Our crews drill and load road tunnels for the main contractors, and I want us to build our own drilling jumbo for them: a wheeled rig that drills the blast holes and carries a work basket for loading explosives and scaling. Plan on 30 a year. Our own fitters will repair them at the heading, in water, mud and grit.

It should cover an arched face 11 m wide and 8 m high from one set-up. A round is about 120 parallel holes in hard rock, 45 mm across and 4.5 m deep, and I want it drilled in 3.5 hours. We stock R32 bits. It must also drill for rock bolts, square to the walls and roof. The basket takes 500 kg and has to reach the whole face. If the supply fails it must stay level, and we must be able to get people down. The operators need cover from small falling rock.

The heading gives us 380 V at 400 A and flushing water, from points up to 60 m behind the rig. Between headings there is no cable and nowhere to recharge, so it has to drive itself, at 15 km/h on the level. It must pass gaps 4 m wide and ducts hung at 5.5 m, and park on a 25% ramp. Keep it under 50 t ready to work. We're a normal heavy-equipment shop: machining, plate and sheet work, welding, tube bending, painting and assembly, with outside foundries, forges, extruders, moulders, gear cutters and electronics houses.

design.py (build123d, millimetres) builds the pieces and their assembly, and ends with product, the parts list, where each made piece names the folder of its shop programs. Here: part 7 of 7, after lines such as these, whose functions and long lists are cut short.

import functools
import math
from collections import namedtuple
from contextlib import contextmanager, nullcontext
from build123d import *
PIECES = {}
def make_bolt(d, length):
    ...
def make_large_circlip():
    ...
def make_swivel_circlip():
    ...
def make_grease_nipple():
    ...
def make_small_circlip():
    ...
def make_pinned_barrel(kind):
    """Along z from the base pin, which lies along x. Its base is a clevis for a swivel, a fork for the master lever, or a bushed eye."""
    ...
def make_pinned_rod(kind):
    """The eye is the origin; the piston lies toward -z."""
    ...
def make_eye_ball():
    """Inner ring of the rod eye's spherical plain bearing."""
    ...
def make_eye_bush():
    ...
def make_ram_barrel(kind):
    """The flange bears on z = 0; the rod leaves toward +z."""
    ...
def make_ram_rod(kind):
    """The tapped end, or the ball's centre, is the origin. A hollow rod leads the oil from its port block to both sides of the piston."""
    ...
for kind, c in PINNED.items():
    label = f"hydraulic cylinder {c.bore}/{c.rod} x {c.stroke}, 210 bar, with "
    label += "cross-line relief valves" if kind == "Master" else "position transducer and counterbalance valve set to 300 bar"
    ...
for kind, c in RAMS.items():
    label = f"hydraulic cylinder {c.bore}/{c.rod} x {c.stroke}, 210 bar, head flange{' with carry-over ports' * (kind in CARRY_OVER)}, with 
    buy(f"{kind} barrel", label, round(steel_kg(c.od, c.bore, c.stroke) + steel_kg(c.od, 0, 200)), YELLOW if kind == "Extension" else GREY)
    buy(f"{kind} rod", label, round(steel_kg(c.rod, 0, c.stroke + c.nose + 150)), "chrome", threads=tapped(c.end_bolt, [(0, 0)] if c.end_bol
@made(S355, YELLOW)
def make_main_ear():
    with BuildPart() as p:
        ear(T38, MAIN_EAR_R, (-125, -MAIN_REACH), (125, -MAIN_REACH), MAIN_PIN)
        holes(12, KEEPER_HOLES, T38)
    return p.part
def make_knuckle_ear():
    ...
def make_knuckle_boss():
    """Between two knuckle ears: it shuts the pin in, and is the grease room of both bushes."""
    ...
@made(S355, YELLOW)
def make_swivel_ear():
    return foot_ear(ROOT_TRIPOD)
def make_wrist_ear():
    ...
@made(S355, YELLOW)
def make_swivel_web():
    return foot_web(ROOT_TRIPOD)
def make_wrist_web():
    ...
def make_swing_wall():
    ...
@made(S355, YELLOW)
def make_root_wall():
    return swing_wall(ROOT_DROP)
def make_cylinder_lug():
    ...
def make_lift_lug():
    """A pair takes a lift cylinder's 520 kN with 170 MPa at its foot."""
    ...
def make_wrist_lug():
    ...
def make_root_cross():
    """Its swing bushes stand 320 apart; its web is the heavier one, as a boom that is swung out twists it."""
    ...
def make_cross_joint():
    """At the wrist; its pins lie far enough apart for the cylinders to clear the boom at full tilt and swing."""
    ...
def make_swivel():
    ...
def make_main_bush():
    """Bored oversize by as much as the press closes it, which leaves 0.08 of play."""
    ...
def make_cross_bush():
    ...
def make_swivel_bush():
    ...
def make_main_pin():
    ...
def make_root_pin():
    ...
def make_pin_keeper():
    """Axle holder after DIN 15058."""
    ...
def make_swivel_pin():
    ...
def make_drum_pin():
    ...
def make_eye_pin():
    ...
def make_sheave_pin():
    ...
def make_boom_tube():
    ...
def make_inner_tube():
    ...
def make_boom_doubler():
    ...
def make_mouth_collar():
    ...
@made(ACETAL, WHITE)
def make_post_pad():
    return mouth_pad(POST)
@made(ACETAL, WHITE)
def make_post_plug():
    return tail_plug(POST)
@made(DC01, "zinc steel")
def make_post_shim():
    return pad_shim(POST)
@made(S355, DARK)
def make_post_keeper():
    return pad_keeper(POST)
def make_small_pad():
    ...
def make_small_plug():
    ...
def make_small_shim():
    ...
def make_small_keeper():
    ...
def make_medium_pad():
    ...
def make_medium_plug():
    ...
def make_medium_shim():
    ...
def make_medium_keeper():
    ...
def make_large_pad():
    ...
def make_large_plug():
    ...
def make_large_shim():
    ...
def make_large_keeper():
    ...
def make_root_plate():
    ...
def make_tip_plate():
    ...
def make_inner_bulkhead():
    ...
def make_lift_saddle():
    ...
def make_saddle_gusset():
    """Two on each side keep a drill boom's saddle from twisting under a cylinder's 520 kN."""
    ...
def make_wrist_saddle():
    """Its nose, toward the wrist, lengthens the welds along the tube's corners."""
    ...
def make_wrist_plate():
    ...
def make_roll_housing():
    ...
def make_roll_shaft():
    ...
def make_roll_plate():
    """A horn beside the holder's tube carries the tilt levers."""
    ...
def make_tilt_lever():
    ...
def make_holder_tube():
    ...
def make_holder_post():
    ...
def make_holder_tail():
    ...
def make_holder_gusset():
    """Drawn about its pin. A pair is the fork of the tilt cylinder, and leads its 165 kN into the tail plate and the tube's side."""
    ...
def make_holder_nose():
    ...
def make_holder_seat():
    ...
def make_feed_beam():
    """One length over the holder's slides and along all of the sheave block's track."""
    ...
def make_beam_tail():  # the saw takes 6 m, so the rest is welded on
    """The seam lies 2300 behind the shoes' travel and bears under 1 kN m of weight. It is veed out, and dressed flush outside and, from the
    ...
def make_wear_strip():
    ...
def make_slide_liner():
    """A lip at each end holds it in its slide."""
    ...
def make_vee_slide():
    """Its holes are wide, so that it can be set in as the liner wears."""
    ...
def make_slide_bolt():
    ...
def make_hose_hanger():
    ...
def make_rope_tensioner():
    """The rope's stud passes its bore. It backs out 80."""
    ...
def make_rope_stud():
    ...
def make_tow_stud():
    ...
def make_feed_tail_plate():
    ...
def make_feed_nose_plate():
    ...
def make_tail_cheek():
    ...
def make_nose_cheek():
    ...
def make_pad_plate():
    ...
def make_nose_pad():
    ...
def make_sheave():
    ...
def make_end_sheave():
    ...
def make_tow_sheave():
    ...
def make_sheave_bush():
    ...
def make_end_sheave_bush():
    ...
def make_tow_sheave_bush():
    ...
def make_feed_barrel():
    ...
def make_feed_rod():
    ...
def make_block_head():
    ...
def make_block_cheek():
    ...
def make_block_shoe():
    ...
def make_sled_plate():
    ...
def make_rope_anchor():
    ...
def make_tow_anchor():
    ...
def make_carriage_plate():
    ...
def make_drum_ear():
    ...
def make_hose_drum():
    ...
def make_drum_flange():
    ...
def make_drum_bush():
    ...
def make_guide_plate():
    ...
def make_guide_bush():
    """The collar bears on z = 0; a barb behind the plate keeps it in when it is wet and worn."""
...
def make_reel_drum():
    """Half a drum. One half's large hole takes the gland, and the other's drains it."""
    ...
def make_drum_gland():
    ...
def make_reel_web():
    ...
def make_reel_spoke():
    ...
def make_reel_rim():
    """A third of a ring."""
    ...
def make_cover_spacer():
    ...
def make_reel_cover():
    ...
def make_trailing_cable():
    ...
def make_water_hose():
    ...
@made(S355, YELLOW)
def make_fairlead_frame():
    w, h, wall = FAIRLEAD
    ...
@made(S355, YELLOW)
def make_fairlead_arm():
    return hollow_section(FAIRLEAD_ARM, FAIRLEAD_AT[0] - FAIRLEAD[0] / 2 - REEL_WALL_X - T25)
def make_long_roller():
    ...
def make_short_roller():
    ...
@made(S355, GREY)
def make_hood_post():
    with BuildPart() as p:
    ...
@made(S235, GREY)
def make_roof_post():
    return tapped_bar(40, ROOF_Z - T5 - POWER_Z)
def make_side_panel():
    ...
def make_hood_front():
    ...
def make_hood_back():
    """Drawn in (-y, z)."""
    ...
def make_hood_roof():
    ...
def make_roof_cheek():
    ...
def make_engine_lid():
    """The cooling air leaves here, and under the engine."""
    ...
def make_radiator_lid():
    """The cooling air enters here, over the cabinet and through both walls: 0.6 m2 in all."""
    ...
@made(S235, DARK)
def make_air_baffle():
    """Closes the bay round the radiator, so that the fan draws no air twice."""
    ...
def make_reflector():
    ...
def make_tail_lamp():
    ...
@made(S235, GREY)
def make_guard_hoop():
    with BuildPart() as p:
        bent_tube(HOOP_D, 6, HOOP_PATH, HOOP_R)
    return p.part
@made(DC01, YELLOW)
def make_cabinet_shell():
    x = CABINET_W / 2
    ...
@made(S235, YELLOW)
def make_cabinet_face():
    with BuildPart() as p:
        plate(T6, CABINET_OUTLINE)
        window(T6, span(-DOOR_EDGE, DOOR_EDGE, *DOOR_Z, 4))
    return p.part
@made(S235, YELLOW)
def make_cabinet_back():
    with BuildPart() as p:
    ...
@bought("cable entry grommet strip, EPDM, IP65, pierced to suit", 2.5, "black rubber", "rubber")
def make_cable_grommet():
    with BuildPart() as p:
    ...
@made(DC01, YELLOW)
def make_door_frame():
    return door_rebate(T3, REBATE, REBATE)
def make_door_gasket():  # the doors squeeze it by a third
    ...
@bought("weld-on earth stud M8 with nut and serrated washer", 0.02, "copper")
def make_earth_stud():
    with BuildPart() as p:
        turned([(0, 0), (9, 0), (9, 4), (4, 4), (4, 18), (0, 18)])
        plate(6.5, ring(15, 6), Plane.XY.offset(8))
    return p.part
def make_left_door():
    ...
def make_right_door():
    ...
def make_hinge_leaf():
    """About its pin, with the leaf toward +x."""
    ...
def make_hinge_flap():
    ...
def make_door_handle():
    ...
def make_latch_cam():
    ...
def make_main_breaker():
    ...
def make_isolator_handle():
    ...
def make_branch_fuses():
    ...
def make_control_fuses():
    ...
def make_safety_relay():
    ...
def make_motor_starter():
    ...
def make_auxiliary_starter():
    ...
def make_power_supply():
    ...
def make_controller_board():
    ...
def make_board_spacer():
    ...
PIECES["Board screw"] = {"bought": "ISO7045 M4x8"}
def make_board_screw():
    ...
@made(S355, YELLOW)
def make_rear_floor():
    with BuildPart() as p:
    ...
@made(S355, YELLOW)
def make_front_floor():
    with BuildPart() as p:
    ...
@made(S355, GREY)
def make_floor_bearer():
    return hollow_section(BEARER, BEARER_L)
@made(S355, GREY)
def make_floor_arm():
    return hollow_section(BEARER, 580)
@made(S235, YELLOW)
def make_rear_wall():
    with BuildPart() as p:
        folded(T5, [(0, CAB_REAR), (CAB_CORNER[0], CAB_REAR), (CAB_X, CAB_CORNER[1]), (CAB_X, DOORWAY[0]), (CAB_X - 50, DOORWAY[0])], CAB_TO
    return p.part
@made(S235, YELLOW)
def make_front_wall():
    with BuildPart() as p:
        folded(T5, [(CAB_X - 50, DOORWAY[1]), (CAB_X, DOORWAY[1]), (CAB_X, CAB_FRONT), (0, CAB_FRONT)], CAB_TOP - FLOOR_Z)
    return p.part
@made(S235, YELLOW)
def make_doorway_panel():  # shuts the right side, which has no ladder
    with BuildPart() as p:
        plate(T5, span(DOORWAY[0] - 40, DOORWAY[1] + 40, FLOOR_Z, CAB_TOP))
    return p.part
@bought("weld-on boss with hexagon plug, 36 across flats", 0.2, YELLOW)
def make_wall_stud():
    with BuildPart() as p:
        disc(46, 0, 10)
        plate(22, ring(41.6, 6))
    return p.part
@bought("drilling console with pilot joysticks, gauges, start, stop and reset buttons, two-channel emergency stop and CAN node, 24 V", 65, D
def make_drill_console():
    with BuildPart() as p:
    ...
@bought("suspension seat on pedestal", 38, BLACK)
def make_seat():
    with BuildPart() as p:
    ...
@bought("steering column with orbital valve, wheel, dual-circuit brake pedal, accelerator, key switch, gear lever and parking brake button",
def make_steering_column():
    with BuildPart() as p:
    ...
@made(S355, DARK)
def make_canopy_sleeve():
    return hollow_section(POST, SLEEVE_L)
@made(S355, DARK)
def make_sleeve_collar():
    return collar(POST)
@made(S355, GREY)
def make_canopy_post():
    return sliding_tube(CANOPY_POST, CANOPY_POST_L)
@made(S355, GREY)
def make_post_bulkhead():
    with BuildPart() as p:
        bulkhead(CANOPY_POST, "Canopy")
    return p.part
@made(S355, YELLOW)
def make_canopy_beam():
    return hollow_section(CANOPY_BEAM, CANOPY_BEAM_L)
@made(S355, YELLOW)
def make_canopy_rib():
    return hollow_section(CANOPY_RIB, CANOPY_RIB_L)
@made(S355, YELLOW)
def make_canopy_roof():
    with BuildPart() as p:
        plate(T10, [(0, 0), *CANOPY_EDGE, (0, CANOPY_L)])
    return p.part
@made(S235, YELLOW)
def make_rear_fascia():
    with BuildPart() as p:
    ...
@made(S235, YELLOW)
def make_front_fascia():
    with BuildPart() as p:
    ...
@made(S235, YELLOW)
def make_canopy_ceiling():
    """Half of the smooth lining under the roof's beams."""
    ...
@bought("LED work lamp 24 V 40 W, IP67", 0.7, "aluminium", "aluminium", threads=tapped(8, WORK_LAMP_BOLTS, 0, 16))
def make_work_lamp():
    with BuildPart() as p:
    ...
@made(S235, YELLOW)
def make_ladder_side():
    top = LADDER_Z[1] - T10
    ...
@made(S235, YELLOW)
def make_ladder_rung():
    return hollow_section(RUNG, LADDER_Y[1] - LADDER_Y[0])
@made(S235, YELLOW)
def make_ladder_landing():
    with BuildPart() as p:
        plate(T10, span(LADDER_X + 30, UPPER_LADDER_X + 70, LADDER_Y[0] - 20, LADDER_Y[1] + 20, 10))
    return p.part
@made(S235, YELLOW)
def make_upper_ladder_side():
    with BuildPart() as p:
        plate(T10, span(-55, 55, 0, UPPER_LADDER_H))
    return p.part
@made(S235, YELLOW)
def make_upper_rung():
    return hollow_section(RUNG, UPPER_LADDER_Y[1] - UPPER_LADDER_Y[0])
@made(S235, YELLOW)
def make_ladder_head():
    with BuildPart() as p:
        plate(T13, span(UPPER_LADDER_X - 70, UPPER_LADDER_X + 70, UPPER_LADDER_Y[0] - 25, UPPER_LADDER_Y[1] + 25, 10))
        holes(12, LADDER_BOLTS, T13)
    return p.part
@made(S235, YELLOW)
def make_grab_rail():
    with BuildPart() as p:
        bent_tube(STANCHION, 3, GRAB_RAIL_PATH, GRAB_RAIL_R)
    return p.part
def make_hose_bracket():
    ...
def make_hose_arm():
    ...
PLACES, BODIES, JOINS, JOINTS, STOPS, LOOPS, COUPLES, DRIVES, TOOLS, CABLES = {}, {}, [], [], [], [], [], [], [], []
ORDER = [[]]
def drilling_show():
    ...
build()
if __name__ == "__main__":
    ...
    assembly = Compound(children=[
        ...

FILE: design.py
        *[place * make_bolt(12, 20) for place in PLACES["Bolt M12x20"]],  # Bolt M12x20
        *[place * make_main_breaker() for place in PLACES["Main breaker"]],  # Main breaker
        *[place * make_motor_starter() for place in PLACES["Motor starter"]],  # Motor starter
        *[place * make_auxiliary_starter() for place in PLACES["Auxiliary starter"]],  # Auxiliary starter
        *[place * make_power_supply() for place in PLACES["Power supply"]],  # Power supply
        *[place * make_branch_fuses() for place in PLACES["Branch fuses"]],  # Branch fuses
        *[place * make_control_fuses() for place in PLACES["Control fuses"]],  # Control fuses
        *[place * make_safety_relay() for place in PLACES["Safety relay"]],  # Safety relay
        *[place * make_board_spacer() for place in PLACES["Board spacer"]],  # Board spacer
        *[place * make_controller_board() for place in PLACES["Controller board"]],  # Controller board
        *[place * make_board_screw() for place in PLACES["Board screw"]],  # Board screw
        *[place * make_door_gasket() for place in PLACES["Door gasket"]],  # Door gasket
        *[place * make_left_door() for place in PLACES["Left door"]],  # Left door
        *[place * make_hinge_leaf() for place in PLACES["Hinge leaf"]],  # Hinge leaf
        *[place * make_hinge_flap() for place in PLACES["Hinge flap"]],  # Hinge flap
        *[place * make_door_handle() for place in PLACES["Door handle"]],  # Door handle
        *[place * make_latch_cam() for place in PLACES["Latch cam"]],  # Latch cam
        *[place * make_right_door() for place in PLACES["Right door"]],  # Right door
        *[place * make_isolator_handle() for place in PLACES["Isolator handle"]],  # Isolator handle
        *[place * make_reel_drive() for place in PLACES["Reel drive"]],  # Reel drive
        *[place * make_reel_shaft() for place in PLACES["Reel shaft"]],  # Reel shaft
        *[place * make_slip_ring_housing() for place in PLACES["Slip ring housing"]],  # Slip ring housing
        *[place * make_slip_ring_rotor() for place in PLACES["Slip ring rotor"]],  # Slip ring rotor
        *[place * make_short_roller() for place in PLACES["Short roller"]],  # Short roller
        *[place * make_long_roller() for place in PLACES["Long roller"]],  # Long roller
        *[place * make_water_union() for place in PLACES["Water union"]],  # Water union
        *[place * make_water_union_rotor() for place in PLACES["Water union rotor"]],  # Water union rotor
        *[place * make_hood_back() for place in PLACES["Hood back"]],  # Hood back
        *[place * make_large_grommet() for place in PLACES["Large grommet"]],  # Large grommet
        *[place * make_hood_front() for place in PLACES["Hood front"]],  # Hood front
        *[place * make_side_panel() for place in PLACES["Side panel"]],  # Side panel
        *[place * make_reflector() for place in PLACES["Reflector"]],  # Reflector
        *[place * make_tail_lamp() for place in PLACES["Tail lamp"]],  # Tail lamp
        *[place * make_hood_roof() for place in PLACES["Hood roof"]],  # Hood roof
        *[place * make_roof_cheek() for place in PLACES["Roof cheek"]],  # Roof cheek
        *[place * make_engine_lid() for place in PLACES["Engine lid"]],  # Engine lid
        *[place * make_radiator_lid() for place in PLACES["Radiator lid"]],  # Radiator lid
        *[place * make_reel_web() for place in PLACES["Reel web"]],  # Reel web
        *[place * make_reel_drum() for place in PLACES["Reel drum"]],  # Reel drum
        *[place * make_drum_gland() for place in PLACES["Drum gland"]],  # Drum gland
        *[place * make_cover_spacer() for place in PLACES["Cover spacer"]],  # Cover spacer
        *[place * make_reel_spoke() for place in PLACES["Reel spoke"]],  # Reel spoke
        *[place * make_reel_rim() for place in PLACES["Reel rim"]],  # Reel rim
        *[place * make_trailing_cable() for place in PLACES["Trailing cable"]],  # Trailing cable
        *[place * make_reel_cover() for place in PLACES["Reel cover"]],  # Reel cover
        *[place * make_water_hose() for place in PLACES["Water hose"]],  # Water hose
        *[place * make_root_cross() for place in PLACES["Root cross"]],  # Root cross
        *[place * make_cross_bush() for place in PLACES["Cross bush"]],  # Cross bush
        *[place * make_grease_nipple() for place in PLACES["Grease nipple"]],  # Grease nipple
        *[place * make_root_pin() for place in PLACES["Root pin"]],  # Root pin
        *[place * make_pin_keeper() for place in PLACES["Pin keeper"]],  # Pin keeper
        *[place * make_boom_tube() for place in PLACES["Boom tube"]],  # Boom tube
        *[place * make_root_plate() for place in PLACES["Root plate"]],  # Root plate
        *[place * make_hose_bracket() for place in PLACES["Hose bracket"]],  # Hose bracket
        *[place * make_lift_saddle() for place in PLACES["Lift saddle"]],  # Lift saddle
        *[place * make_saddle_gusset() for place in PLACES["Saddle gusset"]],  # Saddle gusset
        *[place * make_lift_lug() for place in PLACES["Lift lug"]],  # Lift lug
        *[place * make_cylinder_lug() for place in PLACES["Cylinder lug"]],  # Cylinder lug
        *[place * make_mouth_collar() for place in PLACES["Mouth collar"]],  # Mouth collar
        *[place * make_hose_arm() for place in PLACES["Hose arm"]],  # Hose arm
        *[place * make_boom_doubler() for place in PLACES["Boom doubler"]],  # Boom doubler
        *[place * make_inner_tube() for place in PLACES["Inner tube"]],  # Inner tube
        *[place * make_inner_bulkhead() for place in PLACES["Inner bulkhead"]],  # Inner bulkhead
        *[place * make_tip_plate() for place in PLACES["Tip plate"]],  # Tip plate
        *[place * make_wrist_saddle() for place in PLACES["Wrist saddle"]],  # Wrist saddle
        *[place * make_wrist_lug() for place in PLACES["Wrist lug"]],  # Wrist lug
        *[place * make_small_shim() for place in PLACES["Small shim"]],  # Small shim
        *[place * make_small_plug() for place in PLACES["Small plug"]],  # Small plug
        *[place * make_ram_barrel("Telescope") for place in PLACES["Telescope barrel"]],  # Telescope barrel
        *[place * make_ram_rod("Telescope") for place in PLACES["Telescope rod"]],  # Telescope rod
        *[place * make_small_pad() for place in PLACES["Small pad"]],  # Small pad
        *[place * make_small_keeper() for place in PLACES["Small keeper"]],  # Small keeper
        *[place * make_main_pin() for place in PLACES["Main pin"]],  # Main pin
        *[place * make_swivel() for place in PLACES["Swivel"]],  # Swivel
        *[place * make_swivel_bush() for place in PLACES["Swivel bush"]],  # Swivel bush
        *[place * make_swivel_pin() for place in PLACES["Swivel pin"]],  # Swivel pin
        *[place * make_swivel_circlip() for place in PLACES["Swivel circlip"]],  # Swivel circlip
        *[place * make_pinned_barrel("Lift") for place in PLACES["Lift barrel"]],  # Lift barrel
        *[place * make_pinned_rod("Lift") for place in PLACES["Lift rod"]],  # Lift rod
        *[place * make_eye_ball() for place in PLACES["Lift eye ball"]],  # Lift eye ball
        *[place * make_eye_pin() for place in PLACES["Eye pin"]],  # Eye pin
        *[place * make_large_circlip() for place in PLACES["Large circlip"]],  # Large circlip
        *[place * make_cross_joint() for place in PLACES["Cross joint"]],  # Cross joint
        *[place * make_wrist_plate() for place in PLACES["Wrist plate"]],  # Wrist plate
        *[place * make_swing_wall() for place in PLACES["Swing wall"]],  # Swing wall
        *[place * make_wrist_ear() for place in PLACES["Wrist ear"]],  # Wrist ear
        *[place * make_wrist_web() for place in PLACES["Wrist web"]],  # Wrist web
        *[place * make_pinned_barrel("Wrist") for place in PLACES["Wrist barrel"]],  # Wrist barrel
        *[place * make_pinned_rod("Wrist") for place in PLACES["Wrist rod"]],  # Wrist rod
        *[place * make_eye_ball() for place in PLACES["Wrist eye ball"]],  # Wrist eye ball
        *[place * make_roll_housing() for place in PLACES["Roll housing"]],  # Roll housing
        *[place * make_roll_shaft() for place in PLACES["Roll shaft"]],  # Roll shaft
        *[place * make_roll_plate() for place in PLACES["Roll plate"]],  # Roll plate
        *[place * make_tilt_lever() for place in PLACES["Tilt lever"]],  # Tilt lever
        *[place * make_bolt(24, 110) for place in PLACES["Bolt M24x110"]],  # Bolt M24x110
        *[place * make_holder_tube() for place in PLACES["Holder tube"]],  # Holder tube
        *[place * make_holder_post() for place in PLACES["Holder post"]],  # Holder post
        *[place * make_knuckle_ear() for place in PLACES["Knuckle ear"]],  # Knuckle ear
        *[place * make_knuckle_boss() for place in PLACES["Knuckle boss"]],  # Knuckle boss
        *[place * make_holder_tail() for place in PLACES["Holder tail"]],  # Holder tail
        *[place * make_holder_gusset() for place in PLACES["Holder gusset"]],  # Holder gusset
        *[place * make_holder_nose() for place in PLACES["Holder nose"]],  # Holder nose
        *[place * make_holder_seat() for place in PLACES["Holder seat"]],  # Holder seat
        *[place * make_main_bush() for place in PLACES["Main bush"]],  # Main bush
        *[place * make_pinned_barrel("Tilt") for place in PLACES["Tilt barrel"]],  # Tilt barrel
        *[place * make_pinned_rod("Tilt") for place in PLACES["Tilt rod"]],  # Tilt rod
        *[place * make_eye_bush() for place in PLACES["Eye bush"]],  # Eye bush
        *[place * make_ram_barrel("Extension") for place in PLACES["Extension barrel"]],  # Extension barrel
        *[place * make_ram_rod("Extension") for place in PLACES["Extension rod"]],  # Extension rod
        *[place * make_feed_beam() for place in PLACES["Feed beam"]],  # Feed beam
        *[place * make_beam_tail() for place in PLACES["Beam tail"]],  # Beam tail
        *[place * make_hose_hanger() for place in PLACES["Hose hanger"]],  # Hose hanger
        *[place * make_wear_strip() for place in PLACES["Wear strip"]],  # Wear strip
        *[place * make_block_head() for place in PLACES["Block head"]],  # Block head
        *[place * make_block_cheek() for place in PLACES["Block cheek"]],  # Block cheek
        *[place * make_sheave() for place in PLACES["Sheave"]],  # Sheave
        *[place * make_sheave_bush() for place in PLACES["Sheave bush"]],  # Sheave bush
        *[place * make_sheave_pin() for place in PLACES["Sheave pin"]],  # Sheave pin
        *[place * make_small_circlip() for place in PLACES["Small circlip"]],  # Small circlip
        *[place * make_tow_stud() for place in PLACES["Tow stud"]],  # Tow stud
        *[place * make_block_shoe() for place in PLACES["Block shoe"]],  # Block shoe
        *[place * make_feed_barrel() for place in PLACES["Feed barrel"]],  # Feed barrel
        *[place * make_feed_rod() for place in PLACES["Feed rod"]],  # Feed rod
        *[place * make_feed_tail_plate() for place in PLACES["Feed tail plate"]],  # Feed tail plate
        *[place * make_tail_cheek() for place in PLACES["Tail cheek"]],  # Tail cheek
        *[place * make_feed_nose_plate() for place in PLACES["Feed nose plate"]],  # Feed nose plate
        *[place * make_nose_cheek() for place in PLACES["Nose cheek"]],  # Nose cheek
        *[place * make_pad_plate() for place in PLACES["Pad plate"]],  # Pad plate
        *[place * make_bolt(12, 55) for place in PLACES["Bolt M12x55"]],  # Bolt M12x55
        *[place * make_rope_tensioner() for place in PLACES["Rope tensioner"]],  # Rope tensioner
        *[place * make_end_sheave() for place in PLACES["End sheave"]],  # End sheave
        *[place * make_end_sheave_bush() for place in PLACES["End sheave bush"]],  # End sheave bush
        *[place * make_tow_sheave() for place in PLACES["Tow sheave"]],  # Tow sheave
        *[place * make_tow_sheave_bush() for place in PLACES["Tow sheave bush"]],  # Tow sheave bush
        *[place * make_nose_pad() for place in PLACES["Nose pad"]],  # Nose pad
        *[place * make_guide_bush() for place in PLACES["Guide bush"]],  # Guide bush
        *[place * make_carriage_plate() for place in PLACES["Carriage plate"]],  # Carriage plate
        *[place * make_guide_plate() for place in PLACES["Guide plate"]],  # Guide plate
        *[place * make_drum_ear() for place in PLACES["Drum ear"]],  # Drum ear
        *[place * make_drum_pin() for place in PLACES["Drum pin"]],  # Drum pin
        *[place * make_tow_anchor() for place in PLACES["Tow anchor"]],  # Tow anchor
        *[place * make_vee_slide() for place in PLACES["Vee slide"]],  # Vee slide
        *[place * make_slide_liner() for place in PLACES["Slide liner"]],  # Slide liner
        *[place * make_slide_bolt() for place in PLACES["Slide bolt"]],  # Slide bolt
        *[place * make_hose_drum() for place in PLACES["Hose drum"]],  # Hose drum
        *[place * make_drum_flange() for place in PLACES["Drum flange"]],  # Drum flange
        *[place * make_drum_bush() for place in PLACES["Drum bush"]],  # Drum bush
        *[place * make_sled_plate() for place in PLACES["Sled plate"]],  # Sled plate
        *[place * make_rope_anchor() for place in PLACES["Rope anchor"]],  # Rope anchor
        *[place * make_rope_stud() for place in PLACES["Rope stud"]],  # Rope stud
        *[place * make_rock_drill() for place in PLACES["Rock drill"]],  # Rock drill
        *[place * make_drill_shank() for place in PLACES["Drill shank"]],  # Drill shank
        *[place * make_rod_coupling() for place in PLACES["Rod coupling"]],  # Rod coupling
        *[place * make_drill_rod() for place in PLACES["Drill rod"]],  # Drill rod
        *[place * make_drill_bit() for place in PLACES["Drill bit"]],  # Drill bit
        *[place * make_basket_boom_tube() for place in PLACES["Basket boom tube"]],  # Basket boom tube
        *[place * make_basket_root_plate() for place in PLACES["Basket root plate"]],  # Basket root plate
        *[place * make_basket_collar() for place in PLACES["Basket collar"]],  # Basket collar
        *[place * make_basket_doubler() for place in PLACES["Basket doubler"]],  # Basket doubler
        *[place * make_spring_reel_pad() for place in PLACES["Spring reel pad"]],  # Spring reel pad
        *[place * make_first_stage_tube() for place in PLACES["First stage tube"]],  # First stage tube
        *[place * make_first_stage_bulkhead() for place in PLACES["First stage bulkhead"]],  # First stage bulkhead
        *[place * make_first_stage_collar() for place in PLACES["First stage collar"]],  # First stage collar
        *[place * make_second_stage_tube() for place in PLACES["Second stage tube"]],  # Second stage tube
        *[place * make_second_stage_bulkhead() for place in PLACES["Second stage bulkhead"]],  # Second stage bulkhead
        *[place * make_second_stage_collar() for place in PLACES["Second stage collar"]],  # Second stage collar
        *[place * make_third_stage_tube() for place in PLACES["Third stage tube"]],  # Third stage tube
        *[place * make_third_stage_bulkhead() for place in PLACES["Third stage bulkhead"]],  # Third stage bulkhead
        *[place * make_basket_tip_plate() for place in PLACES["Basket tip plate"]],  # Basket tip plate
        *[place * make_level_lever() for place in PLACES["Level lever"]],  # Level lever
        *[place * make_ram_barrel("Third stage") for place in PLACES["Third stage barrel"]],  # Third stage barrel
        *[place * make_ram_rod("Third stage") for place in PLACES["Third stage rod"]],  # Third stage rod
        *[place * make_medium_shim() for place in PLACES["Medium shim"]],  # Medium shim
        *[place * make_medium_plug() for place in PLACES["Medium plug"]],  # Medium plug
        *[place * make_ram_barrel("Second stage") for place in PLACES["Second stage barrel"]],  # Second stage barrel
        *[place * make_ram_rod("Second stage") for place in PLACES["Second stage rod"]],  # Second stage rod
        *[place * make_large_shim() for place in PLACES["Large shim"]],  # Large shim
        *[place * make_large_plug() for place in PLACES["Large plug"]],  # Large plug
        *[place * make_ram_barrel("First stage") for place in PLACES["First stage barrel"]],  # First stage barrel
        *[place * make_ram_rod("First stage") for place in PLACES["First stage rod"]],  # First stage rod
        *[place * make_large_pad() for place in PLACES["Large pad"]],  # Large pad
        *[place * make_large_keeper() for place in PLACES["Large keeper"]],  # Large keeper
        *[place * make_medium_pad() for place in PLACES["Medium pad"]],  # Medium pad
        *[place * make_medium_keeper() for place in PLACES["Medium keeper"]],  # Medium keeper
        *[place * make_spring_reel_stand() for place in PLACES["Spring reel stand"]],  # Spring reel stand
        *[place * make_spring_reel_drum() for place in PLACES["Spring reel drum"]],  # Spring reel drum
        *[place * make_pinned_barrel("Basket lift") for place in PLACES["Basket lift barrel"]],  # Basket lift barrel
        *[place * make_pinned_rod("Basket lift") for place in PLACES["Basket lift rod"]],  # Basket lift rod
        *[place * make_eye_ball() for place in PLACES["Basket lift eye ball"]],  # Basket lift eye ball
        *[place * make_basket_post() for place in PLACES["Basket post"]],  # Basket post
        *[place * make_basket_post_cap() for place in PLACES["Basket post cap"]],  # Basket post cap
        *[place * make_basket_bearer() for place in PLACES["Basket bearer"]],  # Basket bearer
        *[place * make_basket_floor() for place in PLACES["Basket floor"]],  # Basket floor
        *[place * make_stanchion() for place in PLACES["Stanchion"]],  # Stanchion
        *[place * make_basket_rail() for place in PLACES["Basket rail"]],  # Basket rail
        *[place * make_knee_rail() for place in PLACES["Knee rail"]],  # Knee rail
        *[place * make_gate_post() for place in PLACES["Gate post"]],  # Gate post
        *[place * make_gate_rail() for place in PLACES["Gate rail"]],  # Gate rail
        *[place * make_gate_bar() for place in PLACES["Gate bar"]],  # Gate bar
        *[place * make_gate_sleeve() for place in PLACES["Gate sleeve"]],  # Gate sleeve
        *[place * make_basket_guard() for place in PLACES["Basket guard"]],  # Basket guard
        *[place * make_kick_plate() for place in PLACES["Kick plate"]],  # Kick plate
        *[place * make_basket_screen() for place in PLACES["Basket screen"]],  # Basket screen
        *[place * make_stop_button() for place in PLACES["Stop button"]],  # Stop button
        *[place * make_basket_console() for place in PLACES["Basket console"]],  # Basket console
        *[place * make_bolt(6, 12) for place in PLACES["Bolt M6x12"]],  # Bolt M6x12
        *[place * make_inclinometer() for place in PLACES["Inclinometer"]],  # Inclinometer
        *[place * make_pinned_barrel("Level") for place in PLACES["Level barrel"]],  # Level barrel
        *[place * make_pinned_rod("Level") for place in PLACES["Level rod"]],  # Level rod
        *[place * make_master_lever() for place in PLACES["Master lever"]],  # Master lever
        *[place * make_pinned_barrel("Master") for place in PLACES["Master barrel"]],  # Master barrel
        *[place * make_pinned_rod("Master") for place in PLACES["Master rod"]],  # Master rod
    ])

    product = {
        "name": "Three-boom tunnel drilling jumbo",
        "yearly": 30,

        "pieces": PIECES, "bodies": BODIES, "joins": JOINS, "joints": JOINTS, "stops": STOPS, "loops": LOOPS, "couples": COUPLES,
        "drives": DRIVES, "tools": TOOLS,
        # 380 V, 400 A: trailing cable, slip rings, main breaker with its padlockable handle outside; from there through the branch fuses
        #   to three star-delta starters (103 A each, 160 A fuses, 35 mm2) for the motor-pump sets, the twin starter (30 A and 22 A, 50 A and
        #   35 A fuses, 6 mm2) for compressor and water pump, and the power supply (6 A). The fourth ring earths cabinet, doors and frame.
        # 24 V, 40 A: power supply and two batteries in series; to the engine's starter (400 A fuse), the emergency pump (125 A), and through a
        #   50 A fuse to the control fuses: 7.5 A each for the controller board with its outputs, the right bank with the flushing valve and the
        #   fourth bank with the diverter; 5 A each for the other two banks, the two pairs of work lamps and the driver's column; 3 A each for the
        #   three consoles, the basket, the tail lamps, the safety relay, and the brake and interlock valves. Every core is 1.5 mm2 or more, and
        #   each of the relay's 8 A contacts lies behind its own fuse.
        # Stop: both channels of the four buttons (consoles and basket) and of the basket's inclinometer go to the safety relay, whose contacts feed
        #   each valve bank, the board's outputs and the parking brake valve. A stop drops every pump and the engine; the load-holding valves shut
        #   and the spring brakes of the front axle and the reels go on. The relay closes again only on the reset button and with every
        #   contactor's mirror contact shut; the board sees it drop and clears its outputs, so each motor needs its start button.
        # Engine: the column's key switch works the start relay through the gearbox's neutral switch; the accelerator pulls the throttle by a cable.
        # Brakes: the priority valve charges two accumulators, from which the pedal works the front and the rear axle's discs in separate circuits.
        #   The spring brake holds 146 kN at the tyres, a slope of 30%; it goes on with its button, a stop, the key or low pressure.
        # Controller board: six 1 A outputs, to the three pump starters (5 s apart), compressor, water pump and fuel solenoid; inputs from the
        #   oil level, oil temperature and water flow switches, which stop their pumps; CAN bus to consoles, basket, valve banks and flushing valve.
        # Each bank's node reads its cylinders' position transducers, the roll encoder and the drill's feed and rotation pressures. From them the
        #   board drives the wrist sections to hold the feed parallel, draws back a jamming drill, trims the basket, keeps the booms off each
        #   other and the frame, and stops a drill whose oil mist fails.
        # Stability: the interlock valve is wired past the board. Until all four jacks' pressure switches are shut, it vents the pilot lines that
        #   run out a telescope, a feed extension or a drill, of the drill booms and of the basket; until both outriggers' end switches are shut too,
        #   it vents those of the swings, which then follow only the board, within 10 degrees. The board frees jacks and outriggers to be drawn in
        #   only when the reach that it reads would leave 5 t on the rear axle with the booms level and 500 kg in the basket (7.6 t with all home).
        # Basket: the master cylinder under its boom and the levelling cylinder form a closed circuit, which needs neither pump nor current. In an
        #   emergency the battery's pump and the hand valve draw it in and lower it past the relay, the board and the bank.
        # 210 bar: each pump feeds one bank, whose sections serve 2 root and 2 wrist cylinders, telescope, roll, tilt, extension, feed, rotation and
        #   percussion. The fourth bank, fed from the middle boom's or the engine's pump, serves the basket's 2 root cylinders, telescope and trim,
        #   4 jacks, the outriggers, canopy and 2 reels; its priority valve feeds steering and brakes. With the mains off, the diverter valve
        #   leads the engine's 88 L/min on to the three boom banks, so that the booms can be moved on diesel power.
        "cables": CABLES,
        "order": ORDER[0],
        "show": drilling_show(),
        "carries": [{"on": ["Basket floor-1"], "newtons": 4900}],
        "spec": {"grams": 44_000_000},
    }
